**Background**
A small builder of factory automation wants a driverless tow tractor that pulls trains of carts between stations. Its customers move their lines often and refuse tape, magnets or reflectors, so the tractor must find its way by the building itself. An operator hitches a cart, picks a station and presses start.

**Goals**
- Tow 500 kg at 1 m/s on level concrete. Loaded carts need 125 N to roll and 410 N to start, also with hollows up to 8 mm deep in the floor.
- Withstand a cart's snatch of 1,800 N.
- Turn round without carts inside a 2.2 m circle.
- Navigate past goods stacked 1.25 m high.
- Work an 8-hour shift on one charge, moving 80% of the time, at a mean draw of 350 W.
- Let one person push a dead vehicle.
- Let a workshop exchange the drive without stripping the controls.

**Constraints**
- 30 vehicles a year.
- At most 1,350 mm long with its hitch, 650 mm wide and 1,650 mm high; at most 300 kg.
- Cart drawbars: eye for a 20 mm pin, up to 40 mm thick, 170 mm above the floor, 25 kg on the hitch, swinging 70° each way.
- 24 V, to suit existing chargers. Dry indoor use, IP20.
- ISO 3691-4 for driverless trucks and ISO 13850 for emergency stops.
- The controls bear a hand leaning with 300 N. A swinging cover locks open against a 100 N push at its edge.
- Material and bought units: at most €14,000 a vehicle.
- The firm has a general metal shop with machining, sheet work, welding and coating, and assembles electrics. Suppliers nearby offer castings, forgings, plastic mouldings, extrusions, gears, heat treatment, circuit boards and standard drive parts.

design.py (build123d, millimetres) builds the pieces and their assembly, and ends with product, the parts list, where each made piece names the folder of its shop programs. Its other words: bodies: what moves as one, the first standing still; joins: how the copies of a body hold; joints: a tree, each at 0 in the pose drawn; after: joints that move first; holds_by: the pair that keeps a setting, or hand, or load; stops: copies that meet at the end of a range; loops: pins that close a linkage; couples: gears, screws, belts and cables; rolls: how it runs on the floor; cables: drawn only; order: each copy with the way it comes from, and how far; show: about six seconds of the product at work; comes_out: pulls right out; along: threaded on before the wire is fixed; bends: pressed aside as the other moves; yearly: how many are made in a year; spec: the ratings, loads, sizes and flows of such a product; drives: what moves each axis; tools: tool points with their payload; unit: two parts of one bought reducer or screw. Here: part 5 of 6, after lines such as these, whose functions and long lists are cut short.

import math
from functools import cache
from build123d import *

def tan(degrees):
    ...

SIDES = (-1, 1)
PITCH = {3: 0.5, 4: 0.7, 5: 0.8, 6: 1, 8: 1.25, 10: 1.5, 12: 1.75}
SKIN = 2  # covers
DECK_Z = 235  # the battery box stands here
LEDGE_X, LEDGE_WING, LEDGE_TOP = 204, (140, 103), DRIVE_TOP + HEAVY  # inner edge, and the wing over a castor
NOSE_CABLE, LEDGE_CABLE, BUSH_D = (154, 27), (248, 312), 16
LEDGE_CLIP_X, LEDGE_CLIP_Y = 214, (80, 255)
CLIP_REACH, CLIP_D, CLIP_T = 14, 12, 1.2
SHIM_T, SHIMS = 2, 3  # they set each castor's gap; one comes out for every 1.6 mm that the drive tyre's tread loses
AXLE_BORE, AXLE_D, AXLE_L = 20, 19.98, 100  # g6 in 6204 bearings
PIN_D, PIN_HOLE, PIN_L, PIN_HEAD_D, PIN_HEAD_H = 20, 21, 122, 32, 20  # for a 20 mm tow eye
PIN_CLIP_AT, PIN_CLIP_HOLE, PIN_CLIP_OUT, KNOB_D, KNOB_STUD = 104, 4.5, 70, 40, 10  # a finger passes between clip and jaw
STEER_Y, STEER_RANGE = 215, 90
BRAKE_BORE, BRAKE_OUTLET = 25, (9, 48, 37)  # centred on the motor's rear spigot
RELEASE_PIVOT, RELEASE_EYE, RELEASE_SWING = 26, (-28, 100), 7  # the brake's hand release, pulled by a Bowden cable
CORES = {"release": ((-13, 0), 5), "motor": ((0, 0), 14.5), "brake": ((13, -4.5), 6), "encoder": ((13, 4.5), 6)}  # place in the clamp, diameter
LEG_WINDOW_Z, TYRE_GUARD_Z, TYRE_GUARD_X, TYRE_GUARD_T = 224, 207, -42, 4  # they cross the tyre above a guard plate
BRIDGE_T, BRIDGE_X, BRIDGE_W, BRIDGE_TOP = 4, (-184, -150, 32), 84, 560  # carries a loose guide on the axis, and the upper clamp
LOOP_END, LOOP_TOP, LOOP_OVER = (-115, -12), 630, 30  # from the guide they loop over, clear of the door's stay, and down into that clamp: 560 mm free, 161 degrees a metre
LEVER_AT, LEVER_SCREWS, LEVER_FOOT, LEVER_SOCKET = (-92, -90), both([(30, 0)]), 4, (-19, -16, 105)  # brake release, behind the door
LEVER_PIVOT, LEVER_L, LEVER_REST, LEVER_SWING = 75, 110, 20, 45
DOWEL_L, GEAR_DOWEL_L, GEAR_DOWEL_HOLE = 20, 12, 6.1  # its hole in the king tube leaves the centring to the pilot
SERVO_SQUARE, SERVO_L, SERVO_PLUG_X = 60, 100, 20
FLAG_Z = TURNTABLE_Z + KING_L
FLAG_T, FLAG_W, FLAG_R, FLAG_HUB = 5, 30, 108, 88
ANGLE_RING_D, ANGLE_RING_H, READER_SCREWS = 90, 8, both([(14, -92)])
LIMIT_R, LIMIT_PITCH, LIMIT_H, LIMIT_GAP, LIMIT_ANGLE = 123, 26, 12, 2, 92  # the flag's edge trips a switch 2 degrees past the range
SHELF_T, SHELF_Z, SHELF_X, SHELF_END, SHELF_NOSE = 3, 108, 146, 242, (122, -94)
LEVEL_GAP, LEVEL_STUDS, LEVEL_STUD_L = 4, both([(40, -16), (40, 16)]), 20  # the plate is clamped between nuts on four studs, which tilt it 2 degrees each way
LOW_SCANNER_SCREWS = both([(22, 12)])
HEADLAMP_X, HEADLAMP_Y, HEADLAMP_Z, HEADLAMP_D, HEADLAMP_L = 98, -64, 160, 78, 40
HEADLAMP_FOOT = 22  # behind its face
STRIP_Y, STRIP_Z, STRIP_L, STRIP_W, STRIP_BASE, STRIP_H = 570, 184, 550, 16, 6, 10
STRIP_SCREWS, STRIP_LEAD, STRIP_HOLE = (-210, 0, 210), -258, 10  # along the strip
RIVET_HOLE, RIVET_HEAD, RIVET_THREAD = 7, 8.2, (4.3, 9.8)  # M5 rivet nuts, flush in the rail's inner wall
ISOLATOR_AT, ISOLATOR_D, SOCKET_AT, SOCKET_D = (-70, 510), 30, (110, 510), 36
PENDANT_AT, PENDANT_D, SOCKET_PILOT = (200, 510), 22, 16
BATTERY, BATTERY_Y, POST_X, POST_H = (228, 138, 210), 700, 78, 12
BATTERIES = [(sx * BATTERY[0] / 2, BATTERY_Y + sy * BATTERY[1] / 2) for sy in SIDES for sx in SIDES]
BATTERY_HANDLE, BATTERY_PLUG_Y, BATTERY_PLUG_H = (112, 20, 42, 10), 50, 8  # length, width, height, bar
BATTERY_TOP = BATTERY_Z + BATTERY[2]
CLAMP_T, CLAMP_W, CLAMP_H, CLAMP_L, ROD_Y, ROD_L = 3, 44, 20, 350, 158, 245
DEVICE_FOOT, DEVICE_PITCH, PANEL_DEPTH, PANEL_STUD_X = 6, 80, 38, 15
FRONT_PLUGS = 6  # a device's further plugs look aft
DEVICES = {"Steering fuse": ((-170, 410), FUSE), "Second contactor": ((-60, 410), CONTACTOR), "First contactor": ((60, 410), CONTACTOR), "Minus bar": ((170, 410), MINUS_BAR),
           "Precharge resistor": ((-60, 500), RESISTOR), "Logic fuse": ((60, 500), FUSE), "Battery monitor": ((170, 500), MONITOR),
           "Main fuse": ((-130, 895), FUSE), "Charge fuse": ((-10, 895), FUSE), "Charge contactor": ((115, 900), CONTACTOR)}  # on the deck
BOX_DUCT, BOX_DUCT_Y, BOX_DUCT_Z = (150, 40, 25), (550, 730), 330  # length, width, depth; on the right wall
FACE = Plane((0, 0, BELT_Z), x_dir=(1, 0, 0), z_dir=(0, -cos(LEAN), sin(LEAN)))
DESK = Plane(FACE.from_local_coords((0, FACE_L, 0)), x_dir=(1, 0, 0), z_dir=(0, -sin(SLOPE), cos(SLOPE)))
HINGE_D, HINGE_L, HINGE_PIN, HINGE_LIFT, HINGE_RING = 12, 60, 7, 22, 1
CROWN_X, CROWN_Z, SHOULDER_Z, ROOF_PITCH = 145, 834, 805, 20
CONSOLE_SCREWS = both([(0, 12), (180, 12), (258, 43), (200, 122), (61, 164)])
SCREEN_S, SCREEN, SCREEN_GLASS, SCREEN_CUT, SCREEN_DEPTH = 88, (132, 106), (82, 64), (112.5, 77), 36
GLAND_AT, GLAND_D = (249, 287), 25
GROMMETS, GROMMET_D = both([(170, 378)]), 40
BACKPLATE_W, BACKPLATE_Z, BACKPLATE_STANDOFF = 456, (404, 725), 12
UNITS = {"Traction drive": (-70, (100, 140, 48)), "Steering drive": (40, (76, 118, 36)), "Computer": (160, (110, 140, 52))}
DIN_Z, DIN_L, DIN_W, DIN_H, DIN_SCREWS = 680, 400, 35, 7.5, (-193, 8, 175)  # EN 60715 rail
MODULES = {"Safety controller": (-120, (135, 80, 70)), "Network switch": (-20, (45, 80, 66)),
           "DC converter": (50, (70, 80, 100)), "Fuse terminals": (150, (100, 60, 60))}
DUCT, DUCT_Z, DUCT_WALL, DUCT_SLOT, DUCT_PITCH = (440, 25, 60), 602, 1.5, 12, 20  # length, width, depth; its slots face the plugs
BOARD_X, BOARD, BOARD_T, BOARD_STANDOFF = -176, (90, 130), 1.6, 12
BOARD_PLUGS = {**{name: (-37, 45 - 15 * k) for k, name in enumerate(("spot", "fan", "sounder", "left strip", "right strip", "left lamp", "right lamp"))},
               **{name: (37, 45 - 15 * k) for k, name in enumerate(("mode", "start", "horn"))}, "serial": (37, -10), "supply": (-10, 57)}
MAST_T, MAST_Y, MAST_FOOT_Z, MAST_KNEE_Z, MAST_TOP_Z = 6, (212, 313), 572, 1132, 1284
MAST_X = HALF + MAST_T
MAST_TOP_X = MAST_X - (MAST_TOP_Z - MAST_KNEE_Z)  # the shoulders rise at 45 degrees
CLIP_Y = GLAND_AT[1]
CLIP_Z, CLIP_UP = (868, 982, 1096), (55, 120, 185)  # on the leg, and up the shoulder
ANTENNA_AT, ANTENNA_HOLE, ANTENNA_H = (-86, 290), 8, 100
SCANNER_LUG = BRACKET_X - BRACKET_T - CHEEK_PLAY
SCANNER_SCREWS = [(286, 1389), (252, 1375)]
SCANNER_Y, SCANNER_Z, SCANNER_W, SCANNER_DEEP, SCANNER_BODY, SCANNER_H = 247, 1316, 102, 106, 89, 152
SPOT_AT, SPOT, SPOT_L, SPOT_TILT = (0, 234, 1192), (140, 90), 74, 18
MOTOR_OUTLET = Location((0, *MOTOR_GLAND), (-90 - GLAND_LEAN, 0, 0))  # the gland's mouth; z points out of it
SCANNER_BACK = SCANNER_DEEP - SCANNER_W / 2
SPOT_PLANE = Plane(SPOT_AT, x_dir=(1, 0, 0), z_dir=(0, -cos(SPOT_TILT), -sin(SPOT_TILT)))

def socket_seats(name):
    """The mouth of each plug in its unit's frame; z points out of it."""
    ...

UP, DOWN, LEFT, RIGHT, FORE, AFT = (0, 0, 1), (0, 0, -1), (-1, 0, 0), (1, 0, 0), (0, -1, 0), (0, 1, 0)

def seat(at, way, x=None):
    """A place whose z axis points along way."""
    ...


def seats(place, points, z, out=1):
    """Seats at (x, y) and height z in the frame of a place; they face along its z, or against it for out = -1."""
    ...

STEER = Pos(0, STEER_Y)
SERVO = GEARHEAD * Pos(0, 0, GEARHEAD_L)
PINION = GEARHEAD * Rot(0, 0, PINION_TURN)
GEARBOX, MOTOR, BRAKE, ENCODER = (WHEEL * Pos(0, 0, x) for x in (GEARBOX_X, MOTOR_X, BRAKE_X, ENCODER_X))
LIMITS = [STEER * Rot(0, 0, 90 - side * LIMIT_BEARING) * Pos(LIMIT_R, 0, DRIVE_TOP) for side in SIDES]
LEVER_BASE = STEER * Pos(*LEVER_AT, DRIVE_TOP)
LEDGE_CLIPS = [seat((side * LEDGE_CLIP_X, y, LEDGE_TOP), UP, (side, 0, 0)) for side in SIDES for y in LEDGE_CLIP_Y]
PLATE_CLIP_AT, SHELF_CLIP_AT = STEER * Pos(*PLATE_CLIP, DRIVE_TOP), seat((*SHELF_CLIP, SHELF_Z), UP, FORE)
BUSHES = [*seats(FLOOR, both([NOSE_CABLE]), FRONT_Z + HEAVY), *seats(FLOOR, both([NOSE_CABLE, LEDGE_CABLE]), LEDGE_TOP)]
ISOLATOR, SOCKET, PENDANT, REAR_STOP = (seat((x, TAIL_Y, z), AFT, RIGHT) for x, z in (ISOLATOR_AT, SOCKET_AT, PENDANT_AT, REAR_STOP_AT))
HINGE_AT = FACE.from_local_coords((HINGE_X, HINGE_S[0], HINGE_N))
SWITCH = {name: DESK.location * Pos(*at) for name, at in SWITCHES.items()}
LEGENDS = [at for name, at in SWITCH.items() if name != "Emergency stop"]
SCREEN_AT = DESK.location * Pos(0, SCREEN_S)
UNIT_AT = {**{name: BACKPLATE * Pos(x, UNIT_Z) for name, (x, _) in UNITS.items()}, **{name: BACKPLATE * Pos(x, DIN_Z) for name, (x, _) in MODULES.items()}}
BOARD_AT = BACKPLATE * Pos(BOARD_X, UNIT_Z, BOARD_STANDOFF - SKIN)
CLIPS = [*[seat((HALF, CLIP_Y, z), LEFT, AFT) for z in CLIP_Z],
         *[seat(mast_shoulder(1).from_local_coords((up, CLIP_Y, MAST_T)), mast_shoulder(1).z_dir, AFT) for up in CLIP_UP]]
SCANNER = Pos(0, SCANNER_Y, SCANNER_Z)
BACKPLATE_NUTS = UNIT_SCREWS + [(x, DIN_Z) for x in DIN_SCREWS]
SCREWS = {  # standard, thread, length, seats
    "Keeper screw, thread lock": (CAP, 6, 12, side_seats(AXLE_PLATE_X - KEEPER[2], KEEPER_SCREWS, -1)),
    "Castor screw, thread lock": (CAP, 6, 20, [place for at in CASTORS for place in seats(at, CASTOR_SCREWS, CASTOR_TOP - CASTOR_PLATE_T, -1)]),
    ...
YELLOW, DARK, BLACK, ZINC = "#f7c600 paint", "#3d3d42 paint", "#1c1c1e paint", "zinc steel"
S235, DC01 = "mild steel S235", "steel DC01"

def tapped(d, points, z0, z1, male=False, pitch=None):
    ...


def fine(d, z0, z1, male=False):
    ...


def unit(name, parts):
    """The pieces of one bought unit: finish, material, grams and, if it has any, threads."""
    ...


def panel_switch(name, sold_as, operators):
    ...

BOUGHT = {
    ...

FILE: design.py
    **unit("magnetic ring 90 x 44 for an absolute encoder, seat 54 H7, with a dowel slot", {"Steering encoder ring": ("blackened steel", "steel", 270)}),
    **unit("nylon snap bush for a 44 mm hole, grip 4", {"Steering cable bush": ("black plastic", "pa6", 5)}),
    **unit("nylon snap bush for a 16 mm hole, grip 12", {"Chassis cable bush": ("black plastic", "pa6", 1)}),
    **unit("split cable entry frame 78 x 22 with strain relief, inserts for 14.5, 2 x 6 and 5 mm", {"Cable clamp": ("black plastic", "pa6", 25)}),
    **unit("slotted wiring duct 25 x 60 with lid, self-adhesive, cut to 440", {"Panel duct": ("grey plastic", "pvc", 130)}),
    **unit("wiring duct 25 x 80 with lid, self-adhesive, cut to 150", {"Riser duct": ("grey plastic", "pvc", 65)}),
    **unit("wiring duct 40 x 25 with lid, self-adhesive, cut to 150", {"Box duct": ("grey plastic", "pvc", 40)}),
    **unit("spacer sleeve 8 x 5.3 x 4, zinc-plated", {"Stay sleeve": (ZINC, "steel", 1)}),
    **unit("large washer ISO 7093, 5.3 x 15 x 1.2", {"Stay washer": (ZINC, "steel", 1.5)}),
    **unit("blind rivet nut M5, reduced head, sheet 0.5-3, steel", {"Rail rivet nut": (ZINC, "steel", 1.6, tapped(5, [(0, 0)], -RIVET_THREAD[0], -RIVET_THREAD[1]))}),
    **unit("absolute magnetic encoder reader, 18 bit, 5 V, two separate channels", {"Steering encoder reader": ("zinc", "zinc", 45)}),
    **unit("inductive limit switch, flat, 4 mm, 24 V", {"Limit switch": ("#e07b1a plastic", "pbt", 25)}),
    **unit("spacer sleeve 16 x 8.4 x 14, polyurethane on steel", {"Stop buffer": ("#b5651d", "steel", 12)}),
    **unit("parallel key DIN 6885 A 5 x 5 x 16", {"Brake key": ("steel", "steel C45", 3)}),
    **unit("parallel key DIN 6885 A 6 x 6 x 20", {"Traction motor key": ("steel", "steel C45", 5)}),
    **unit("parallel key DIN 6885 A 5 x 5 x 20", {"Steering motor key": ("steel", "steel C45", 4)}),
    **unit("parallel key DIN 6885 A 6 x 6 x 28", {"Pinion key": ("steel", "steel C45", 8)}),
    **unit("shaft end washer 6.6 x 28 x 2", {"Pinion washer": (ZINC, "steel", 9)}),
    **unit("ball knob 40 with M8 stud", {"Pin knob": ("black plastic", "bakelite", 50, tapped(8, [(0, 0)], 0, -KNOB_STUD, True))}),
    **unit("R-clip 4 mm, for 16 to 20 mm pin, DIN11024, zinc-plated", {"Pin clip": (ZINC, "spring steel", 18)}),
    **unit("static discharge strap 25 x 3, with eyelet", {"Static strap": ("black rubber", "rubber", 10)}),
    **unit("weld-on bullet hinge 12 x 60, 30 kg a pair", {"Door hinge lower half": (YELLOW, S235, 32), "Door hinge upper half": (YELLOW, S235, 19), "Door hinge ring": ("brass", "brass", 0.6)}),
    **unit("hollow D door gasket 9 x 9.5, soft EPDM sponge, 0.02 N/mm per mm, self-adhesive", {"Door gasket": ("black rubber", "foam", 30)}),
    **unit("flush lift-and-turn cabinet latch 28 x 86, locking", {
        "Latch body": ("chrome", "zinc", 130), "Latch clamp": (ZINC, "steel", 25), "Latch handle": ("#5c5c60 paint", "zinc", 60), "Latch cam": (ZINC, "steel", 22)}),
    **unit("voice sounder 24 V 3 W, 87 dB", {"Sounder": ("white plastic", "abs", 140)}),
    **unit("touchscreen 3.5 inch, 24 V 7 W, Ethernet", {"Touchscreen case": ("#d4d2d2 plastic", "pc", 330), "Touchscreen mask": ("black plastic", "pc", 2),
                                                       "Touchscreen glass": ("#a9b4cf", "glass", 15), "Touchscreen clamp": (ZINC, "steel", 50)}),
    **panel_switch("Key switch", "key switch for a 22 mm hole, off and on, black bezel, 1 NO", {"barrel": "#3a3a3a plastic"}),
    **panel_switch("Mode selector", "selector switch for a 22 mm hole, manual and automatic, black bezel, 2 NO and 1 NC", {"handle": "black plastic"}),
    **panel_switch("Reset button", "industrial push button 22 mm, momentary, raised, 1 NO, red", {"cap": "red plastic"}),
    **panel_switch("Start button", "industrial push button 22 mm, momentary, flush, 1 NO, pale", {"cap": "#f0e68c plastic"}),
    **panel_switch("Horn button", "industrial push button 22 mm, momentary, flush, 1 NO, black", {"cap": "#3a3a3a plastic"}),
    **panel_switch("Emergency stop", "emergency stop switch for a 22 mm hole, 40 mm mushroom on a tall collar, twist release, 2 NC", {"mushroom": "red plastic", "legend ring": "#eab308 plastic"}),
    **unit("legend plate for a 22 mm switch, blank, self-adhesive", {"Legend plate": ("#d9d9d6 plastic", "abs", 0.5)}),
    **unit("servo drive 24 V, 50 A, 120 A peak, with safe torque off, isolated logic supply, encoder loop-through and brake resistor", {"Traction drive": ("black anodised aluminium", "aluminium", 1000)}),
    **unit("servo drive 24 V, 15 A, 30 A peak, with safe torque off and isolated logic supply", {"Steering drive": ("black anodised aluminium", "aluminium", 420)}),
    **unit("fanless industrial computer 24 V 25 W, with Wi-Fi and two isolated CAN ports", {"Computer": ("aluminium", "aluminium", 1100)}),
    **unit("mounting rail EN 60715, 35 x 7.5", {"Mounting rail": (ZINC, "steel", 130)}),
    **unit("modular safety controller 24 V 12 W, with speed and angle monitor, two-pole 2 A outputs and rail clip", {"Safety controller": ("yellow plastic", "pc", 680)}),
    **unit("network switch 24 V 3 W, four ports, with rail clip", {"Network switch": ("#24508f plastic", "pc", 200)}),
    **unit("isolated DC converter 24 V to 24 V, 240 W, with remote on and off, and rail clip", {"DC converter": ("grey plastic", "pc", 700)}),
    **unit("fused terminal block 24 V 15 A, a fuse for each load, with rail clip", {"Fuse terminals": ("grey plastic", "pa6", 220)}),
    **unit("fan 24 V 2.4 W, 80 x 25 with solid corner posts, 64 m3/h", {"Fan frame": ("black plastic", "pbt", 44), "Fan rotor": ("dark grey plastic", "pbt", 30)}),
    **unit("fan filter 80, with its mat behind a snap-in grille", {"Filter frame": ("black plastic", "abs", 14), "Filter mat": ("light grey felt", "felt", 2), "Filter grille": ("black plastic", "abs", 6)}),
    **unit("rubber grommet for a 40 mm hole, bore 32, 2 mm panel", {"Bulkhead grommet": ("black rubber", "rubber", 7)}),
    **unit("cable gland M25 x 1.5, nylon, four-hole insert", {"Cable gland": ("light grey plastic", "pa6", 12, fine(GLAND_D, 0, -9, True)),
                                                              "Cable gland nut": ("light grey plastic", "pa6", 2, fine(GLAND_D, -SKIN, -SKIN - 5))}),
    **unit("nylon P-clip 12 mm, 10 wide, M4, white", {"Cable clip": ("white plastic", "pa6", 1)}),
    **unit("nylon P-clip 12 mm, 10 wide, M4, black", {"Harness clip": ("black plastic", "pa6", 1)}),
    **unit("nylon P-clip 6 mm, 10 wide, M4, black", {"Scanner lead clip": ("black plastic", "pa6", 1)}),
    **unit("laser scanner 270 degrees, 30 m, 24 V 8 W, Ethernet, 102 x 106 x 152", {
        "Navigation scanner body": ("#f9d400 paint", "aluminium", 850, [{"male": False, "d": 5, "pitch": PITCH[5], "from": [side * SCANNER_LUG, y - SCANNER_Y, z - SCANNER_Z],
                                                                        "to": [side * (SCANNER_LUG - 11), y - SCANNER_Y, z - SCANNER_Z]} for side in SIDES for y, z in SCANNER_SCREWS]),
        "Navigation scanner window": ("black plastic", "pc", 250), "Navigation scanner display": ("#dedad6 plastic", "pc", 3), "Navigation scanner plug": ("black plastic", "pa6", 90)}),
    **unit("safety laser scanner 270 degrees, 5 m, switched fields, 24 V 4 W, 60 x 60 x 86", {
        "Safety scanner base": ("#1f7fd1 paint", "aluminium", 190, tapped(3, LOW_SCANNER_SCREWS, 0, 7)), "Safety scanner window": ("black plastic", "pc", 60)}),
    **unit("Wi-Fi rod antenna 2.4 and 5 GHz, bulkhead mount", {"Antenna": ("black plastic", "tpe", 18, fine(ANTENNA_HOLE, 0, -MAST_T - 8, True)),
                                                             "Antenna nut": ("chrome", "brass", 3, fine(ANTENNA_HOLE, -SKIN, -SKIN - 4))}),
    **unit("blue LED warning spot lamp 24 V 10 W, oval", {"Spot lamp housing": ("black paint", "aluminium", 520), "Spot lamp rim": ("#8d8f92 paint", "aluminium", 15), "Spot lamp lens": ("#4d5256 plastic", "pc", 10)}),
    **unit("rubber friction washer 8.4 x 18 x 1.25, 80 Shore A", {"Spot friction washer": ("black rubber", "rubber", 0.3)}),
    **unit("round LED lamp 24 V 6 W, 78 mm", {
        "Headlamp housing": ("black paint", "aluminium", 180, [{"male": False, "d": 6, "pitch": 1, "from": [0, SHELF_Z - HEADLAMP_Z, -HEADLAMP_FOOT], "to": [0, SHELF_Z - HEADLAMP_Z + 12, -HEADLAMP_FOOT]}]),
        "Headlamp lens": ("#33363d plastic", "pc", 14), "Headlamp rim": ("chrome", "steel", 20)}),
    **unit("blue LED side lamp 24 V 8 W, 550 mm long", {"Light strip base": ("#2f6fe0 paint", "aluminium", 110, tapped(3, [(x, 0) for x in STRIP_SCREWS], 0, STRIP_BASE)),
                                                     "Light strip diffuser": ("#6fd8ff plastic", "pc", 45)}),
    **unit("square end plug for a 25 x 25 x 2.5 tube", {"Rail plug": ("black plastic", "polyethylene", 4)}),
    **unit("LiFePO4 battery block 12.8 V 70 Ah, with carrying handle, protection board, thermistor and data plugs", {"Battery": ("#2b3038 plastic", "abs", 9800)}),
    **unit("DC contactor 150 A, coil 24 V 12 W, with mirror contact", {"First contactor": ("black plastic", "pa6", 430)}),
    **unit("DC contactor 150 A, coil 24 V 12 W, with mirror contact, second channel", {"Second contactor": ("black plastic", "pa6", 430)}),
    **unit("DC contactor 80 A, coil 24 V 6 W", {"Charge contactor": ("black plastic", "pa6", 350)}),
    **unit("precharge resistor 10 ohm 100 W, in a housing with M8 studs", {"Precharge resistor": ("aluminium", "aluminium", 120)}),
    **unit("battery monitor 24 V 1 W with 200 A shunt, two cell data inputs, charge control, a second supply input, low-charge relay and CAN", {"Battery monitor": ("#24508f plastic", "pa6", 210)}),
    **{piece: data for name, amps in (("Main", "80 A slow"), ("Charge", "50 A"), ("Steering", "25 A"), ("Logic", "15 A"))
       for piece, data in unit(f"fuse holder with {amps} fuse, 32 V", {f"{name} fuse": ("#b02020 plastic", "pa6", 110)}).items()},
    **unit("terminal bar, four M8 studs, 150 A", {"Minus bar": ("black plastic", "pa6", 130)}),
    **unit("battery isolator switch 48 V 200 A, locating lug, push-on knob", {"Isolator body": ("black plastic", "pa6", 170, fine(ISOLATOR_D, 0, 12, True)),
                                                 "Isolator nut": ("black plastic", "pa6", 6, fine(ISOLATOR_D, -SKIN, -SKIN - 6)), "Isolator knob": ("red plastic", "pa6", 16)}),
    **unit("keyed charge socket, two poles 50 A, pilot and auxiliary contacts, 2 NC plug switch and cap", {
        "Charge socket": ("black plastic", "pa6", 110, fine(SOCKET_D, 0, 12, True)), "Charge socket nut": ("black plastic", "pa6", 7, fine(SOCKET_D, -SKIN, -SKIN - 6)),
        "Charge socket cap": ("black rubber", "rubber", 10)}),
    **unit("keyed socket for a hand pendant with enabling switch, 8 poles, with cap", {
        "Pendant socket": ("black plastic", "pa6", 35, fine(PENDANT_D, 0, 12, True)), "Pendant socket nut": ("black plastic", "pa6", 3, fine(PENDANT_D, -SKIN, -SKIN - 6)),
        "Pendant socket cap": ("black rubber", "rubber", 4)}),
    **{name: {"bought": size} for name, size in {
        "Console clinch nut": "CLINCH M4", "Backplate clinch nut": "CLINCH M4", "Lid clinch nut": "CLINCH M5", "Shelf clinch nut": "CLINCH M5",
        "Backplate standoff": f"STANDOFF M6x{BACKPLATE_STANDOFF}",
        "Board standoff": f"STANDOFF M3x{BOARD_STANDOFF}", "Sounder nut": "ISO10511 M3", "Fan nut": "ISO10511 M4", "Spot pivot nut": "ISO7040 M8", "Clamp nut": "ISO7040 M8", "Rod lock nut": "ISO4032 M8",
        "Drive plate dowel": f"ISO2338 8x{DOWEL_L}", "Fork dowel": f"ISO2338 8x{DOWEL_L}", "Gear dowel": f"ISO2338 6x{GEAR_DOWEL_L}", "Flag dowel": f"ISO2338 6x{DOWEL_L}",
        "Levelling stud": f"STUD M5x{LEVEL_STUD_L}", "Levelling nut": "ISO4035 M5", "Scanner plate washer": "ISO7089 M5", "Scanner plate nut": "ISO7040 M5",
        "Cabinet washer": "ISO7089 M8", "Clamp rod": f"ROD M8x{ROD_L}"}.items()},
    **{name: {"bought": f"{standard} M{d}x{length}", "finish": ZINC if name in ("Scanner screw", "Cradle screw, thread lock", "Shelf screw", "Clip screw", "Sounder screw", "Spot pivot bolt") else "blackened steel"}
       for name, (standard, d, length, _) in SCREWS.items()},
}
for springy in ("Pin clip", "Bulkhead grommet", "Cable clip", "Harness clip", "Scanner lead clip", "Steering cable bush", "Chassis cable bush", "Traction encoder tether"):
    BOUGHT[springy]["flexible"] = True
BOUGHT["Rail rivet nut"]["set"] = True


def each(name, count=None):
    """The names of a piece's copies."""
    return [f"{name}-{k + 1}" for k in range(count or len(SCREWS[name][3]))]


def one(*names):
    return [f"{name}-1" for name in names]


def put(copies, way=None, travel=60):
    copies = [copies] if isinstance(copies, str) else list(copies)
    return {"put": copies, **({"from": list(way), "travel": travel} if way else {})}


def thread_in(copies, *path):
    """A step with several straight moves, listed from the place outward."""
    return {**put(copies), "path": [list(point) for point in path]}


def group(name, *steps):
    return {"group": name, "steps": list(steps)}


def tighten(name, which=slice(None)):
    """Steps that drive screws in, one for each direction."""
    _, _, length, places = SCREWS[name]
    ways = {}
    for copy, place in list(zip(each(name), places))[which]:
        ways.setdefault(tuple(round(v, 4) for v in place.z_axis.direction), []).append(copy)
    return [put(copies, way, length + 3) for way, copies in ways.items()]


def joined(kind, hub, *others):
    return [[hub, other, kind] for other in others]


OUT, IN, DESK_OUT, DESK_IN = tuple(FACE.z_dir), tuple(-FACE.z_dir), tuple(DESK.z_dir), tuple(-DESK.z_dir)
DOWN_DOOR = tuple(-FACE.y_dir)
HANDS = ((1, LEFT, RIGHT), (2, RIGHT, LEFT))  # copy number, outward, inward
BY_THE_FLOOR = ((0, -120, 0), (0, 0, -480))  # from the back wall out through the cabinet's open bottom
BY_THE_LEFT, BY_THE_RIGHT = (((0, -100, 0), (-side * 40, 0, 0), (0, 0, -240)) for side in SIDES)
OPERATORS = {"Key switch": "barrel", "Reset button": "cap", "Mode selector": "handle", "Start button": "cap", "Horn button": "cap", "Emergency stop": "mushroom"}

JOINS = [
    # MIG fillets on chassis, fork, hitch and mast, the deck's from below; TIG seams, ground flush, on cabinet and box
    *[join for n in (1, 2) for join in joined("weld", f"Frame side-{n}", *one("Deck", "Bulkhead", "Frame rear", "Frame front"), *each("Cross tube", 2),
                                              f"Drive ledge-{n}", f"Cabinet ledge-{n}", f"Castor bracket-{n}", *each("Jack pad", 4)[2 * n - 2:2 * n])],
    *joined("weld", "Frame front-1", *each("Castor bracket", 2), *each("Drive ledge", 2), *each("Nose deck", 2)),
    *joined("weld", "Deck-1", *one("Bulkhead", "Frame rear"), *each("Cross tube", 2), *each("Axle plate", 2), *each("Lifting lug", 2)),
    *joined("weld", "Frame rear-1", *each("Axle plate", 2)),
    *joined("weld", "Hitch plate-1", *each("Hitch jaw", 2)),
    *joined("weld", "Fork top-1", "Fork leg-1", *each("Fork gusset", 2)),
    *joined("weld", "Fork leg-1", *each("Fork gusset", 2), "Tyre guard-1"),
    *joined("weld", "Mast band-1", *each("Mast rib", 2)),
    *[join for n, side in ((1, "left"), (2, "right")) for join in joined(
        "weld", f"Cabinet side {side}-1", *one("Cabinet back", "Cabinet roof", "Cabinet brow", "Cabinet sill", "Door frame", "Stay rail"), f"Mast pad-{n}", f"Foot bar-{n}")],
    *joined("weld", "Cabinet roof-1", "Cabinet back-1", "Cabinet brow-1", *each("Roof gusset", 2)),
    *[join for bracket in each("Console bracket", 2) for join in joined("weld", bracket, *one("Cabinet back", "Cabinet roof", "Cabinet brow"))],
    *joined("weld", "Door frame-1", *one("Cabinet brow", "Cabinet sill", "Stay rail")),
    *joined("weld", "Stay lug-1", "Door-1", "Door stiffener-1"),
    *joined("weld", "Cabinet side right-1", *each("Door hinge lower half", 2)),
    *joined("weld", "Door-1", *each("Door hinge upper half", 2), *each("Door stiffener", 2)),
    *[join for n in (1, 2) for join in joined("weld", f"Box side-{n}", *one("Box rear", "Box tie"))],
    *joined("press", "Cabinet brow-1", *each("Console clinch nut", len(CONSOLE_SCREWS))),
    *joined("press", "Cabinet back-1", *each("Backplate standoff", 4)),
    *joined("press", "Backplate-1", *each("Backplate clinch nut", len(BACKPLATE_NUTS)), *each("Board standoff", 4)),

    *[[f"Box side-{k // 2 + 1}", nut, "press"] for k, nut in enumerate(each("Lid clinch nut", 4))],
    *[[(each("Upper rail", 2) + each("Lower rail", 2))[k // 2], plug, "press"] for k, plug in enumerate(each("Rail plug", 8))],
    *joined("press", "Wheel hub-1", "Drive tyre band-1"),  # on a knurl, up to the lip
    *joined("press", "Traction motor rotor-1", "Traction encoder disc-1"),  # the encoder's own hub clamps it
    *joined("press", "Scanner shelf-1", *each("Shelf clinch nut", 4), *each("Levelling stud", 4)),
    *[[f"{('Upper', 'Lower')[k // 3 % 2]} rail-{k // 6 + 1}", nut, "stake"] for k, nut in enumerate(each("Rail rivet nut", 12))],
    *[[f"Drive ledge-{n}", f"Drive plate dowel-{n}", "press"] for n in (1, 2)],
    *[[f"{hub}-1", f"{dowel} dowel-1", "press"] for hub, dowel in (("Fork top", "Fork"), ("Ring gear", "Gear"), ("King tube", "Flag"))],
    *joined("snap", "Steering encoder ring-1", "Steering cable bush-1"), *joined("snap", "Cable bridge-1", "Steering cable bush-2"),
    *[[f"{'Castor bracket' if k < 2 else 'Drive ledge'}-{k % 2 + 1}", bush, "snap"] for k, bush in enumerate(each("Chassis cable bush", len(BUSHES)))],
    *joined("press", "Isolator body-1", "Isolator knob-1"),  # pushed onto the switch's keyed spindle
    *joined("clamp", "Mounting rail-1", *one(*MODULES)),
    *joined("glue", "Battery tray-1", *each("Battery side pad", 8)),
    *joined("glue", "Door gasket-1", *each("Door stiffener", 2)),  # by its own tape
    *joined("glue", "Backplate-1", "Panel duct-1"), *joined("glue", "Cabinet back-1", *each("Riser duct", 2)), *joined("glue", "Box side-2", *each("Box duct", 2)),
    *joined("glue", "Console-1", *each("Legend plate", len(LEGENDS))),
]

ORDER = [
    # chassis
    put("Deck-1"), put(each("Cross tube", 2), DOWN), put("Bulkhead-1", FORE), put("Frame rear-1", AFT), put(each("Axle plate", 2), DOWN, 200),
    *[step for n, out, inward in HANDS for step in (
        group(f"flank {n}", put(f"Frame side-{n}"), put([f"Drive ledge-{n}", f"Cabinet ledge-{n}", f"Castor bracket-{n}"], inward),
              put(each("Jack pad", 4)[2 * n - 2:2 * n], DOWN)), put(f"@flank {n}", out, 150))],
    put("Frame front-1", FORE), put(each("Nose deck", 2), FORE), put(each("Lifting lug", 2), UP),
    put(each("Drive plate dowel", 2), DOWN, 15), put(each("Chassis cable bush", len(BUSHES)), UP, 20),
    put(each("Harness clip", len(LEDGE_CLIPS)), UP, 20), *tighten("Harness clip screw", slice(4)),
    *[put(each("Castor shim", 2 * SHIMS)[2 * k:2 * k + 2], DOWN, 130) for k in range(SHIMS)],
    *[put([f"Castor {part}-{n}" for part in ("housing", "plunger", "fork", "wheel")], DOWN, 120) for n in (1, 2)], *tighten("Castor screw, thread lock"),
    *[step for n, out, inward in HANDS for step in (
        put([f"Rear wheel {part}-{n}" for part in ("centre", "tread", "bearings")], DOWN, 130), put([f"Wheel spacer-{n}", f"Wheel spacer-{n + 2}"], DOWN),
        put(f"Rear axle-{n}", inward, AXLE_L), thread_in(f"Axle keeper-{n}", (0, 0, 20), Vector(inward) * 30, (0, 0, -130)))],
    *tighten("Keeper screw, thread lock"),
    group("hitch", put("Hitch plate-1"), put(each("Hitch jaw", 2), AFT)), put("@hitch", AFT), *tighten("Hitch bolt, thread lock"),
    put(each("Static strap", 2), AFT), *tighten("Strap screw"),
    # drive unit, on the bench
    group("drive unit",
          put("Drive plate-1"),
          put(one("Turntable bearing outer ring", "Turntable bearing inner ring"), DOWN), *tighten("Turntable screw"),
          put("King tube-1", DOWN), group("gear", put("Ring gear-1"), put("Gear dowel-1", UP, 15)), put("@gear", DOWN), *tighten("Ring gear screw"),
          group("fork", put("Fork top-1"), put("Fork leg-1", DOWN), put([*each("Fork gusset", 2), "Tyre guard-1"], LEFT), put("Fork dowel-1", UP, 15)),
          put("@fork", DOWN), *tighten("Fork screw, thread lock"), put("Cable clamp-1", RIGHT, 20), *tighten("Cable clamp screw", slice(2)),
          put(one("Wheel gearbox housing", "Wheel gearbox output", "Wheel gearbox input"), RIGHT, 100), *tighten("Gearbox screw"),
          group("wheel", put("Wheel hub-1"), put(one("Drive tyre band", "Drive tyre"), RIGHT, 80)), put("@wheel", LEFT, 80), *tighten("Wheel screw, thread lock"),
          group("traction motor", put(one("Traction motor stator", "Traction motor rotor")), put("Traction motor key-1", AFT, 8)), put("@traction motor", RIGHT), *tighten("Motor screw"),
          put("Brake key-1", AFT, 10), put(one("Brake body", "Brake armature", "Brake disc", "Brake release yoke"), RIGHT, 70), put("Encoder plate-1", RIGHT), *tighten("Brake screw, thread lock"),
          put(one("Traction encoder housing", "Traction encoder disc", "Traction encoder tether"), RIGHT), *tighten("Encoder screw"),
          put("Flag dowel-1", UP, 15), put("Steering flag-1", UP), put("Steering encoder ring-1", UP), *tighten("Flag screw"), put("Steering cable bush-1", UP, 25),
          group("gearhead",
                put(one("Steering gearbox housing", "Steering gearbox output", "Steering gearbox input")), put("Pinion key-1", tuple(PINION.x_axis.direction), 8),
                put("Pinion-1", DOWN), put("Pinion washer-1", DOWN), *tighten("Pinion screw, thread lock")),
          put("@gearhead", UP), *tighten("Gearhead screw"),
          group("steering motor", put(one("Steering motor stator", "Steering motor rotor")), put("Steering motor key-1", RIGHT, 8)), put("@steering motor", UP), *tighten("Servo screw"),
          put(["Steering encoder reader-1", *each("Stop buffer", 2), *each("Limit switch", 2)], UP),
          *tighten("Reader screw"), *tighten("Stop screw"), *tighten("Limit switch screw"),
          put(["Cable bridge-1", "Harness clip-5"], UP), *tighten("Bridge screw"), *tighten("Harness clip screw", slice(4, 5)), put("Cable clamp-2", UP), *tighten("Cable clamp screw", slice(2, 4)),
          put("Steering cable bush-2", UP, 25),
          put(one("Release lever base", "Release lever"), UP), *tighten("Release lever screw")),
    # cabinet
    group("cabinet",
          put("Cabinet back-1"), put(each("Backplate standoff", 4), AFT, 15),
          *[step for n, out, inward in HANDS for step in (
              group(f"wall {n}", put(f"Cabinet side {('left', 'right')[n - 1]}-1"), put([f"Mast pad-{n}", f"Foot bar-{n}"], inward)), put(f"@wall {n}", out))],
          put(each("Console bracket", 2), FORE), put("Stay rail-1", OUT), put("Door frame-1", OUT), put("Cabinet sill-1", OUT),
          group("brow", put("Cabinet brow-1"), put(each("Console clinch nut", len(CONSOLE_SCREWS)), DESK_IN, 5)), put("@brow", OUT),
          group("roof", put("Cabinet roof-1"), put(each("Roof gusset", 2), DOWN)), put("@roof", UP),
          put(each("Door hinge lower half", 2), RIGHT, 20),
          group("backplate",
                put("Backplate-1"), put([*each("Backplate clinch nut", len(BACKPLATE_NUTS)), *each("Board standoff", 4)], AFT, 15),
                put(one(*UNITS, "Mounting rail", "Signal board"), FORE), *tighten("Unit screw"), *tighten("Rail mounting screw"), *tighten("Board screw"),
                *[put(f"{name}-1", RIGHT, DIN_L) for name in MODULES], put("Panel duct-1", FORE, 80)),
          thread_in("@backplate", (0, -20, 0), (0, 0, -380)), *tighten("Backplate screw, thread lock"), thread_in(each("Riser duct", 2)[:1], *BY_THE_LEFT), thread_in(each("Riser duct", 2)[1:], *BY_THE_RIGHT),
          thread_in(one("Fan frame", "Fan rotor"), *BY_THE_FLOOR), put(one("Filter frame", "Filter mat", "Filter grille"), AFT), *tighten("Fan screw"), thread_in(each("Fan nut", 4), *BY_THE_FLOOR),
          put(each("Bulkhead grommet", 2), AFT, 10), put("Cable gland-1", UP, 15), thread_in("Cable gland nut-1", (0, 0, -20), (-60, -100, 0), (0, 0, -450))),
    put("@cabinet", UP, 200),
    put(each("Cabinet washer", 6), DOWN, 70), *tighten("Cabinet bolt, thread lock"),
    put("@drive unit", DOWN, 550), *tighten("Drive plate bolt, thread lock"),  # with the vehicle hoisted by its lugs and set on stands; it comes out the same way
    group("door",
          put("Door-1"), put(each("Door hinge upper half", 2), RIGHT, 20), *[put(half, IN, 20) for half in each("Door stiffener", 2)], put("Stay lug-1", IN, 20), put("Door gasket-1", IN, 20),
          put("Door stay-1", DOWN_DOOR, 10), put("Stay sleeve-1", DOWN_DOOR, 10), put("Stay washer-1", DOWN_DOOR, 10), *tighten("Stay screw, thread lock", slice(1)),
          put(one("Latch body", "Latch handle"), OUT), put("Latch clamp-1", IN, 30), put("Latch cam-1", IN, 10),
          put("Sounder-1", OUT), *tighten("Sounder screw"), put(each("Sounder nut", 4), IN, 20)),
    put(each("Door hinge ring", 2), FACE.y_dir, HINGE_LIFT + 3),
    {**put("@door", FACE.y_dir, HINGE_LIFT + 3), "turn": {"at": HINGE_AT, "axis": FACE.y_dir, "angle": 90}},
    *[thread_in(f"{name}-2", -FACE.y_dir * 20, (0, 55, -20), (0, 55, 250)) for name in ("Stay sleeve", "Stay washer", "Stay screw, thread lock")],
    group("console",
          put("Console-1"), put(one("Touchscreen case", "Touchscreen mask", "Touchscreen glass"), DESK_OUT), put("Touchscreen clamp-1", DESK_IN),
          put(["Emergency stop legend ring-1", *each("Legend plate", len(LEGENDS))], DESK_OUT),
          *[step for name, part in OPERATORS.items() for step in (put(one(f"{name} head", f"{name} {part}"), DESK_OUT, 30), put(f"{name} nut-1", DESK_IN, 20), put(f"{name} contacts-1", DESK_IN, 20))]),
    put("@console", DESK_OUT), *tighten("Console screw"),
    # mast
    group("mast",
          put("Mast band-1"), put("Mast rib-1", FORE), put("Mast rib-2", AFT), put("Scanner cradle-1", UP), *tighten("Cradle screw, thread lock"),
          group("scanner", put("Scanner bracket-1"), put(one(*[f"Navigation scanner {part}" for part in ("body", "window", "display", "plug")]), FORE, 120), *tighten("Scanner screw")),
          put("@scanner", UP, 80), *tighten("Bracket screw, thread lock"), put("Antenna-1", UP, 20), put("Antenna nut-1", DOWN, 15),
          put("Spot yoke-1", DOWN), *tighten("Yoke screw, thread lock"),
          group("spot lamp", put([*one("Spot lamp housing", "Spot lamp rim"), *each("Spot lamp lens", 2)]), *[put(f"Spot friction washer-{n}", out, 10) for n, out, _ in HANDS]), put("@spot lamp", DOWN),
          thread_in("Spot pivot bolt-1", (63, 0, 0), (0, 0, -8), (0, 120, 0)), thread_in("Spot pivot nut-1", (-20, 0, 0), (0, 0, -6), (0, 120, 0)),  # under the rear rib
          *[put(clip, at.z_axis.direction, 30) for clip, at in zip(each("Cable clip", len(CLIPS)), CLIPS)], *tighten("Clip screw")),
    put("@mast", UP, 300), *tighten("Mast screw, thread lock"),
    # battery box
    put("Battery tray-1", UP), *tighten("Tray screw, thread lock"), put("Battery pad-1", UP), put(each("Battery side pad", 8), UP),
    put(one(*DEVICES), UP), *tighten("Device screw"),
    group("box",
          put("Box rear-1"), *[put(f"Box side-{n}", out) for n, out, _ in HANDS], put("Box tie-1", UP),
          *[put(each("Lid clinch nut", 4)[2 * n - 2:2 * n], inward, 5) for n, _, inward in HANDS],
          *[step for n, out, inward in HANDS for k, level in enumerate(("Upper", "Lower")) for step in (
              group(f"{level} rail {n}", put(f"{level} rail-{n}"), put(each("Rail rivet nut", 12)[6 * n - 6 + 3 * k:][:3], inward, 15)), put(f"@{level} rail {n}", out))],
          *tighten("Side rail screw"),
          put(each("Rail plug", 8)[::2], AFT, 15), put(each("Rail plug", 8)[1::2], FORE, 15),
          put(one("Isolator body", "Charge socket", "Pendant socket"), FORE), put(one("Isolator nut", "Charge socket nut", "Pendant socket nut"), AFT, 20),
          put(one("Isolator knob", "Charge socket cap", "Pendant socket cap"), AFT, 30), put(each("Box duct", 2), LEFT, 30),
          put("Emergency stop legend ring-2", AFT), put(["Emergency stop head-2", "Emergency stop mushroom-2"], AFT, 30),
          put("Emergency stop nut-2", FORE, 20), put("Emergency stop contacts-2", FORE, 20)),
    thread_in("@box", (0, 15, 0), (0, 0, 400)), *tighten("Box screw, thread lock"),
    # nose, skirts and guards
    group("shelf",
          put("Scanner shelf-1"), put(each("Shelf clinch nut", 4), DOWN, 5), put(each("Levelling stud", 4), DOWN, 25), put(each("Levelling nut", 4), UP, 20),
          put("Scanner lead clip-1", UP, 20), *tighten("Harness clip screw", slice(5, 6)),
          group("low scanner", put("Low scanner plate-1"), put(one("Safety scanner base", "Safety scanner window"), UP), *tighten("Low scanner screw")),
          put("@low scanner", UP), put(each("Scanner plate washer", 4), UP, 15), put(each("Scanner plate nut", 4), UP, 15),
          *[put([f"Headlamp {part}-{n}" for part in ("housing", "lens", "rim")], UP) for n in (1, 2)], *tighten("Headlamp screw, thread lock")),
    put("@shelf", FORE, 110), *tighten("Shelf screw"), thread_in("Front panel-1", (0, -3, 0), (0, 0, 220)), *tighten("Panel screw"),
    *[step for n, out, _ in HANDS for step in (
        group(f"skirt {n}", put(f"Skirt-{n}"), put([f"Light strip base-{n}", f"Light strip diffuser-{n}"], out), *tighten("Strip screw", slice(3 * n - 3, 3 * n))),
        put(f"@skirt {n}", out))],
    *tighten("Skirt screw"), put("Lower guard-1", FORE, 330), *tighten("Lower guard screw"),
    *[put(f"Guard packer-{n}", out) for n, out, _ in HANDS], put("Upper guard-1", FORE, 480), *tighten("Upper guard screw"),
    # battery, lid and hitch pin
    *[put(battery, UP, 370) for battery in each("Battery", 4)],
    put(each("Clamp rod", 2), UP, 15), put(each("Rod lock nut", 2), UP, ROD_L), put("Battery clamp-1", UP), put(each("Clamp nut", 2), UP, 25),
    put("Lid-1", UP), *tighten("Lid screw"),
    put("Hitch pin-1", UP, PIN_L + 5), put("Pin knob-1", UP, 15), put("Pin clip-1", AFT, PIN_CLIP_OUT),
]

# ======== Cables
CABLE_BEND, BOWDEN_BEND = 3.6, 10  # bend radius in diameters
RED, BLUE, GREY, ORANGE, GREEN, VIOLET, SHEATH = "red plastic", "blue plastic", "grey plastic", "orange plastic", "green plastic", "#6a3fa0 plastic", "black rubber"
SAFE = "yellow plastic"


def wire(d, finish, *route, riding=(), last="frame", bend=CABLE_BEND):
    """A cable from terminal to terminal by way of rounded corners; the first of these places ride on the bodies listed."""
    points = [p.position if isinstance(p, Location) else Vector(p) for p in route]
    ways = [(b - a).normalized() for a, b in zip(points, points[1:])]
    through = []
    for k, (point, before, after) in enumerate(zip(points, [ways[0], *ways], [*ways, ways[-1]])):
        body, back = riding[k] if k < len(riding) else last if k == len(points) - 1 else "frame", bend * d * tan(before.get_angle(after) / 2)
        for at, way in ((point - before * back, before), (point + after * back, after))[:1 + (back > 0.5)]:
            through.append([body, [round(v, 1) for v in at], [round(v, 3) for v in way]])
    return {"d": d, "finish": finish, "through": through}


def lug(x, y, top, way):
    """Where a ring lug leaves an upright stud; lug, nut and boot are left off"""
    return seat(Vector(x, y, top - 6) + Vector(way) * 6, way)


def post(block_number, pole, way=UP):
    x, y = BATTERIES[block_number - 1]
    return lug(x + (-POST_X if pole == "+" else POST_X), y, BATTERY_TOP + POST_H, way)


def data_plug(block_number, side):
    x, y = BATTERIES[block_number - 1]
    return Vector(x, y + side * BATTERY_PLUG_Y, BATTERY_TOP + BATTERY_PLUG_H)


def stud(name, number, way=UP):
    (x, y), (_, height, studs, _) = DEVICES[name]
    return lug(x + studs[number - 1], y, DECK_Z + height + POST_H, way)


def port(name, number=1):
    """A plug on a device on the deck."""
    (x, y), (width, height, _, plugs) = DEVICES[name]
    side = SIDES[number > FRONT_PLUGS]
    return seat((x + plugs[number - 1], y + side * (width / 2 + 6), DECK_Z + height - 12), (0, side, 0))


def back_of(place, depth, x=0, y=0):
    """A terminal that looks back from the rear of a part."""
    return seats(place, [(x, y)], -depth, -1)[0]


def panel_back(place, x=0, y=0):
    return back_of(place, PANEL_DEPTH + POST_H, x, y)


def panel_lug(place, side):
    """A lug that hangs from a stud behind the rear wall."""
    return place * Pos(side * PANEL_STUD_X, 6, 6 - PANEL_DEPTH - POST_H)


def plug(name, socket):
    return UNIT_AT[name] * socket_seats(name)[socket]


def board(socket):
    return BOARD_AT * Pos(*BOARD_PLUGS[socket], BOARD_T + 6)


def contacts(name, x=0):
    return back_of(SWITCH[name], 44, x, 15)


def down_the_mast(inward, aft):
    """Corners of a cable that lies so far off the middle of the clips: under the top, down the right shoulder and leg, through the gland."""
    off, y = MAST_T + CLIP_T + CLIP_D / 2 + inward, CLIP_Y + aft
    return [(MAST_TOP_X - off * tan(22.5), y, MAST_TOP_Z - off), (MAST_X - off, y, MAST_KNEE_Z - off * tan(22.5)), (MAST_X - off, y, CLIP_Z[0] - 11),
            (GLAND_AT[0] - inward, y, SHOULDER_Z + 32)]


def fork_core(core, finish, lead_in, lead_out, first="fork", **more):
    """From the fork through its clamp, up the steering axis, loosely through the guide on the bridge, and on to its plug."""
    (aft, up), d = CORES[core]
    corner, guide = (up, STEER_Y + aft, LEG_WINDOW_Z + up), (up, STEER_Y + aft, BRIDGE_TOP)
    return wire(d, finish, *lead_in, corner, guide, *lead_out, riding=[first, *["fork"] * len(lead_in)], **more)


def service_loop(core, low):
    """From the guide over and down through the upper clamp, to a corner at the height low. The thin leads cross over the motor's."""
    (aft, up), _ = CORES[core]
    top, x, y = LOOP_TOP + (LOOP_OVER + up if aft else 0), LOOP_END[0] - up, STEER_Y + LOOP_END[1] - aft
    return [(up, STEER_Y + aft, top), (x, y, top), (x, y, low)]


def from_duct(name, socket, lane):
    """The last corner in the panel duct, so far above its middle, and the plug."""
    at = plug(name, socket).position
    return [(at.X, at.Y, DUCT_Z + lane), at]


def ducted(d, finish, start, end, lane):
    """From one plug to another along the panel duct."""
    return wire(d, finish, *from_duct(*start, lane)[::-1], *from_duct(*end, lane))


def up_the_riser(x, y, z, name, socket, lane):
    """From the foot of a riser, up it and along the panel duct to a plug."""
    return [(x, y, z), (x, y, DUCT_Z + lane), *from_duct(name, socket, lane)]


def to_the_board(socket, x, y, lane):
    """Out of the panel duct, down in front of the signal board and into its plug."""
    at = board(socket).position
    return [(x, y, DUCT_Z + lane), (at.X, y, at.Z), at]


def grommet(side, x, z, fore, aft):
    """Corners on both sides of a bulkhead grommet, so far off its middle, from the battery box to the cabinet."""
    x, z = GROMMETS[side > 0][0] + x, GROMMETS[side > 0][1] + z
    return [(x, aft, z), (x, fore, z)]


def box_duct(x, z, fore, aft):
    """Corners at both ends of the ducts in the battery box, from the rear forward."""
    return [(x, aft, BOX_DUCT_Z + z), (x, fore, BOX_DUCT_Z + z)]


def from_the_nose(side, x, low, clip, arch=20):
    """Up through both bushes at a front corner and aft through the clips on the ledge; x and clip are the lane in bush and clip."""
    (bush_x, bush_y), z = NOSE_CABLE, LEDGE_TOP + CLIP_T + CLIP_D / 2
    return [(side * (bush_x + x), bush_y, low), (side * (bush_x + x), bush_y - x, z + arch), (side * (LEDGE_CLIP_X + clip[0]), LEDGE_CLIP_Y[0] - 30 - 2 * x, z + clip[1])]


def through_clip(at, x, z, fore, aft):
    """Corners on both sides of a clip that lies along y, so far off its middle."""
    x, z = at.position.X + x, at.position.Z + CLIP_T + CLIP_D / 2 + z
    return [(x, fore, z), (x, aft, z)]


# Supply rails
#   Battery: four LiFePO4 blocks, two in series by two in parallel, 25.6 V, 140 Ah; main fuse 80 A, slow, then the isolator. The monitor's shunt lies in the minus lead.
#     Every branch is 16 mm2 as far as its own fuse, and thinner only behind it.
#   Drive rail: 25.6 V, 50 A rated and 120 A peak, behind both contactors in series; 16 mm2 to the traction drive; 25 A fuse, then 4 mm2, to the steering drive.
#     The first contactor closes a second before the other, and charges the drives (10 mF) through the 10 ohm resistor across that one: 2.6 A.
#   Logic feed: 25.6 V, 12 A at most, taken ahead of the contactors; 15 A fuse, then 2.5 mm2 to the fuse terminals and the battery monitor.
#   Logic rail: 24 V, 10 A from the isolated converter, which the key switch turns on; each load has its own fuse. They take 158 of its 240 W, with both coils (24 W)
#     and the brake (22 W). It feeds the logic of both drives, and they the 5 V of their encoders: rotor angle and odometry outlast a stop.
#     The monitor's relay lies in series with the key switch: at 10% of charge, or 23 V, it turns the converter off, long before the blocks' protection opens.
#   Charging: from behind the isolator, 50 A fuse, charge contactor, 10 mm2 to the socket. The monitor closes the contactor only on the charger's pilot,
#     so the open socket is dead; the socket's plug switch keeps the safety controller at stop.
#     The charger's auxiliary 24 V, 1 A feeds the monitor's second input through a diode, and so the coil (7 W in all): a pack that is flat and cut off still charges.
# Loads and inputs
#   Traction motor, 38 A and 104 A peak: traction drive, three 10 mm2 cores in a sleeve, 14.5 mm in all. Its encoder: traction drive, which loops sine and cosine on to the safety controller.
#   Brake, 24 V 0.9 A: a two-pole output of the safety controller; no drive can hold it off. Its hand release: a Bowden cable from the lever behind the door.
#   Steering motor, 11 A and held to 15 A peak: steering drive, 3 x 2.5 mm2. Its encoder, one channel of the angle reader and both limit switches: steering drive, a cable each.
#   Safety controller, inputs: both emergency stops, reset, mode, both scanners, wheel speed, the angle reader's other channel, the contactors' mirror contacts,
#     release lever, charge plug and pendant. From speed and angle it picks the scanner's field, and holds travel to 0.25 m/s with the wheel turned in past 10 degrees, and manual travel to 0.3 m/s.
#     No scanner looks aft, so it allows reverse only by hand, while the pendant's enabling switch is held.
#     Outputs: both contactor coils, stop request and torque off to each drive, and the brake.
#     A scanner stop ramps the drive down, then takes torque off and sets the brake; if the speed doesn't fall, and on an emergency stop,
#     brake coil, torque and both contactors are cut at once.
#   Spot lamp, headlamps, side lamps, sounder and fan: outputs of the signal board. Mode, start and horn: its inputs. It talks to the computer over RS-485.
#   Computer: CAN to both drives, a second CAN to the battery monitor; Ethernet through the switch to navigation scanner, screen and safety controller; coax to the antenna.
CABLES = [
    # battery and drive rail
    wire(8, ORANGE, post(1, "-"), (-36, 631, 495), (36, 631, 495), post(2, "+")),  # series link, front
    wire(8, ORANGE, post(3, "-"), (-36, 769, 495), (36, 769, 495), post(4, "+")),  # series link, rear
    wire(8, RED, post(1, "+", AFT), post(3, "+", FORE)),  # parallel link, plus
    wire(8, SHEATH, post(2, "-", AFT), post(4, "-", FORE)),  # parallel link, minus
    wire(8, RED, post(3, "+", AFT), (-192, 875, 458), (-152, 895, 340), stud("Main fuse", 1)),  # battery plus
    wire(8, RED, stud("Main fuse", 2), (-108, 895, 340), (-85, 901, 440), panel_lug(ISOLATOR, -1)),  # main fuse to isolator
    wire(8, RED, panel_back(ISOLATOR, PANEL_STUD_X), (-55, 862, 510), (-55, 874, 390), *box_duct(260, 12, 410, 866), (78, 410, 342), stud("First contactor", 2)),  # isolator to first contactor
    wire(8, RED, stud("First contactor", 1, LEFT), stud("Second contactor", 2, RIGHT)),  # first to second contactor
    wire(8, RED, stud("Second contactor", 2, AFT), (-38, 500, 305), stud("Precharge resistor", 2)),  # precharge, in
    wire(8, RED, stud("Precharge resistor", 1), (-82, 500, 305), stud("Second contactor", 1, AFT)),  # precharge, out
    wire(8, RED, stud("Second contactor", 1), (-78, 410, 371), *grommet(-1, 4, -7, 294, 385), (-95, 294, 371), plug("Traction drive", "plus")),  # drive plus
    wire(8, RED, stud("Second contactor", 1, LEFT), (-148, 410, 307), stud("Steering fuse", 2)),  # to the steering fuse
    wire(5, RED, stud("Steering fuse", 1), (-192, 410, 384), *grommet(-1, 9, 6, 312, 370), (-130, 310, 384), (25, 294, 384), plug("Steering drive", "plus")),  # steering plus
    wire(8, SHEATH, post(2, "-", FORE), (192, 500, 458), stud("Battery monitor", 2)),  # battery minus
    wire(8, SHEATH, stud("Battery monitor", 1), (148, 500, 308), (146, 410, 308), stud("Minus bar", 1)),  # shunt to minus bar
    wire(8, SHEATH, stud("Minus bar", 2, FORE), (162, 372, 265), *grommet(1, -6, -8, 294, 368), (-45, 294, 370), plug("Traction drive", "minus")),  # drive minus
    wire(5, SHEATH, stud("Minus bar", 3, FORE), (178, 385, 265), (176, 385, 383), *grommet(1, -10, 5, 306, 357)[1:], (55, 294, 383), plug("Steering drive", "minus")),  # steering minus
    # charging and battery monitor
    wire(8, RED, panel_lug(ISOLATOR, 1), (-55, 901, 440), (-32, 895, 340), stud("Charge fuse", 1)),  # isolator to charge fuse
    wire(6, RED, stud("Charge fuse", 2), (12, 895, 335), (97, 900, 335), stud("Charge contactor", 1)),  # charge fuse to contactor
    wire(6, RED, stud("Charge contactor", 2), (133, 900, 360), (125, 901, 440), panel_lug(SOCKET, 1)),  # charge plus
    wire(6, SHEATH, panel_lug(SOCKET, -1), (95, 901, 420), (105, 860, 385), *box_duct(249, 13, 440, 850), (240, 410, 265), stud("Minus bar", 4, RIGHT)),  # charge minus
    wire(4, GREY, panel_back(SOCKET, y=SOCKET_PILOT), (110, 850, 494), (200, 846, 330), *box_duct(248, -4, 455, 835), (185, 455, 326), (185, 461, 253), port("Battery monitor", 5)),  # pilot
    wire(4, GREY, port("Charge contactor"), (115, 849, 287), (190, 852, 300), *box_duct(248, -13, 460, 842), (195, 459, 300), (195, 461, 253), port("Battery monitor", 6)),  # charge coil
    wire(4, RED, stud("Logic fuse", 1, FORE), (38, 456, 271), (145, 456, 253), port("Battery monitor", 1)),  # monitor supply; its minus is the shunt
    wire(4, RED, panel_back(SOCKET), (110, 858, 510), (207, 854, 375), *box_duct(248, 4.5, 461, 830), (208, 461, 334.5), (208, 541, 334.5), (175, 541, 305), (175, 541, 253),
         port("Battery monitor", 7)),  # monitor supply from the charger
    wire(4, GREY, port("Battery monitor", 8), (155, 541, 253), (155, 541, 372), (176, 470, 397), *grommet(1, -10, 9, 315, 430), *up_the_riser(247, 278, 410, "DC converter", "cut_off", 5)),  # low-charge cut-off
    *[wire(4, GREY, data_plug(n + 2, -1), data_plug(n + 2, -1) + (0, 0, 16), data_plug(n, 1) + (0, 0, 16), data_plug(n, 1)) for n in (1, 2)],  # cell data, rear to front block
    wire(4, GREY, data_plug(1, -1), (-114, 581, 482), (-114, 510, 482), (155, 461, 400), (155, 461, 253), port("Battery monitor", 2)),  # cell data, left
    wire(4, GREY, data_plug(2, -1), (114, 581, 482), (165, 461, 482), (165, 461, 253), port("Battery monitor", 3)),  # cell data, right
    wire(5, VIOLET, port("Battery monitor", 4), (175, 456, 253), (175, 446, 390), *grommet(1, 0, 12, 312, 400), *up_the_riser(237, 312, 396, "Computer", "battery", 8)),  # CAN
    # drive unit
    fork_core("motor", ORANGE, [MOTOR * MOTOR_OUTLET, (108.5, STEER_Y, LEG_WINDOW_Z)], [*service_loop("motor", 524), (-95, 261, 491), plug("Traction drive", "motor")]),  # traction motor
    fork_core("brake", SAFE, [BRAKE * Pos(BRAKE_OUTLET), (177, 224, 196), (118, 228, 196), (88, 228, 219.5)],
              [*service_loop("brake", 530), (-112, 146, 530), (-130, 150, 615), (-100, 212, 704), plug("Safety controller", "brake")]),  # brake
    fork_core("encoder", GREEN, [ENCODER * Pos(0, 25, 9), (195.3, 215, 205), (150, 228, 205), (120, 228, 205), (90, 228, 228.5)],
              [*service_loop("encoder", 500), (-70, 200, 500), (-45, 266, 490), plug("Traction drive", "encoder")]),  # traction encoder
    fork_core("release", SHEATH, [BRAKE * Pos(*RELEASE_EYE, RELEASE_PIVOT - 5), (124, 187, 200), (86, 202, LEG_WINDOW_Z)],
              [(0, 202, 615), (-111, 109, 615), LEVER_BASE * Pos(*LEVER_SOCKET[:2], LEVER_PIVOT)], "release yoke", last="release lever", bend=BOWDEN_BEND),  # hand release
    wire(8, ORANGE, SERVO * Pos(-SERVO_PLUG_X, 0, SERVO_L + 10), (69, 126, 538), (36, 200, 538), plug("Steering drive", "motor")),  # steering motor
    wire(5, GREEN, SERVO * Pos(SERVO_PLUG_X, 0, SERVO_L + 10), (109, 126, 538), (64, 220, 538), plug("Steering drive", "encoder")),  # steering motor encoder
    wire(4, GREEN, STEER * Pos(4, READER_SCREWS[0][1] + 11, FLAG_Z + FLAG_T + 10), (4, 134, 345), (20, 60, 345), (170, 70, 330), *through_clip(LEDGE_CLIPS[3], -2.6, 1.8, 150, 284),
         *up_the_riser(238, 300, 400, "Steering drive", "angle", 8)),  # angle reader
    wire(4, SAFE, STEER * Pos(-4, READER_SCREWS[0][1] + 11, FLAG_Z + FLAG_T + 10), (-4, 134, 345), (-20, 85, 345), (-150, 85, 330), *through_clip(PLATE_CLIP_AT, -2.6, -1.5, 130, 296),
         *up_the_riser(-238, 300, 400, "Safety controller", "angle", -8)),  # angle reader, second channel
    wire(4, GREY, LIMITS[0] * Pos(0, 0, LIMIT_H), (-121, 194, 334), (-125, 152, 334), *through_clip(PLATE_CLIP_AT, 2.6, -1.5, 152, 300), *up_the_riser(-238, 306, 400, "Steering drive", "left", 8)),  # left limit switch
    wire(4, GREY, LIMITS[1] * Pos(0, 0, LIMIT_H), (121, 194, 334), *through_clip(LEDGE_CLIPS[3], -0.4, -2.9, 200, 290), *up_the_riser(238, 306, 400, "Steering drive", "right", 3)),  # right limit switch
    wire(4, SAFE, LEVER_BASE * Pos(-15, 0, 30), *through_clip(PLATE_CLIP_AT, 0, 3, 135, 290), *up_the_riser(-238, 294, 400, "Safety controller", "release", -3)),  # release lever's switch
    # mast
    wire(6, SHEATH, SCANNER * Pos(20, SCANNER_BACK - 4, -8), (20, 350, 1308), (20, 350, 1258), (58, CLIP_Y + 10, 1258), (84, CLIP_Y + 2.9, 1270.8),
         *down_the_mast(0, 2.9), (249, 289.9, 597), *from_duct("Safety controller", "top", -5)),  # navigation scanner, supply and stop outputs
    wire(5, SHEATH, SCANNER * Pos(-20, SCANNER_BACK - 4, -8), (-20, 348, 1308), (-20, 348, 1248), (40, 310, 1248), (48, CLIP_Y - 8, 1252), (80, CLIP_Y - 6, 1270.8), (104, CLIP_Y - 3.2, 1270.8),
         *down_the_mast(0, -3.2), (249, 283.8, 602), *from_duct("Network switch", "scanner", 0)),  # navigation scanner, Ethernet
    wire(4, SHEATH, back_of(SPOT_PLANE.location, SPOT_L), (0, 324, 1221), (0, 326, 1259), (40, CLIP_Y + 8, 1259), (70, CLIP_Y - 0.7, 1262), (100, CLIP_Y - 0.7, 1266.9),
         *down_the_mast(3.9, -0.7), (245.1, 286.3, 611), *to_the_board("spot", -213, 288, 9)),  # spot lamp
    wire(3, SHEATH, (*ANTENNA_AT, MAST_TOP_Z - MAST_T - 8), (*ANTENNA_AT, 1252), (-60, 302.5, 1252), (-30, 302.5, 1275), (36, 302.5, 1275),
         (64, CLIP_Y - 0.7, 1275), *down_the_mast(-4.2, -0.7), (253.2, 286.3, 640), (253.2, 277, 608), *from_duct("Computer", "antenna", 6)),  # antenna
    # logic supply
    wire(8, RED, stud("First contactor", 2, AFT), (82, 500, 308), stud("Logic fuse", 2)),  # to the logic fuse
    wire(4, RED, stud("Logic fuse", 1), (38, 500, 378), *grommet(1, -1, 0, 311, 372), *up_the_riser(254, 312, 374, "Fuse terminals", "plus", -8)),  # logic feed, plus
    wire(4, SHEATH, stud("Minus bar", 3), (178, 410, 322), (188, 362, 322), *grommet(1, 9, -8, 318, 355), *up_the_riser(250, 318, 370, "Fuse terminals", "minus", -3)),  # logic feed, minus
    ducted(5, GREY, ("Fuse terminals", "feed"), ("DC converter", "feed"), -8),  # converter in
    ducted(5, BLUE, ("DC converter", "out"), ("Fuse terminals", "out"), -2),  # converter out
    wire(4, BLUE, plug("Fuse terminals", "computer"), plug("Computer", "supply")),  # computer supply
    ducted(4, BLUE, ("Fuse terminals", "safety"), ("Safety controller", "supply"), -8),  # safety controller supply
    ducted(4, BLUE, ("Fuse terminals", "traction"), ("Traction drive", "logic"), -3),  # traction drive, logic supply
    ducted(4, BLUE, ("Fuse terminals", "steering"), ("Steering drive", "logic"), 3),  # steering drive, logic supply
    ducted(4, BLUE, ("Fuse terminals", "switch"), ("Network switch", "supply"), -8),  # network switch supply
    wire(4, BLUE, *from_duct("Fuse terminals", "board", 3)[::-1], *to_the_board("supply", -190, 280, 3)),  # signal board supply
    wire(4, BLUE, plug("Fuse terminals", "screen"), (130, 294, 742), (128, 235, 742), (30, 235, 742), back_of(SCREEN_AT, SCREEN_DEPTH, 30)),  # screen supply
    wire(4, GREY, contacts("Key switch"), (-190, 232, 722), (30, 249, 722), (30, 249, 752), (30, 294, 752), plug("DC converter", "key")),  # key switch
    # stop circuit
    wire(5, SAFE, contacts("Emergency stop", 10), (150, 275, 754), (-90, 294, 764), plug("Safety controller", "stop")),  # emergency stop, console
    wire(5, SAFE, back_of(REAR_STOP, 44, 10, -15), (10, 872, 555), (225, 872, 555), (260, 908, 500), (260, 908, 317), *box_duct(260, -13, 345, 880)[1:], (199, 346, 352),
         *grommet(1, 3.5, -10.5, 306, 353), *up_the_riser(253, 307, 365, "Safety controller", "rear_stop", -3)),  # emergency stop, rear
    wire(4, GREY, contacts("Reset button"), (-140, 230, 728), (-170, 250, 753), (-170, 294, 753), plug("Safety controller", "reset")),  # reset button
    wire(4, SAFE, contacts("Mode selector", 10), (-130, 278, 752), (-140, 294, 745), plug("Safety controller", "mode")),  # mode selector
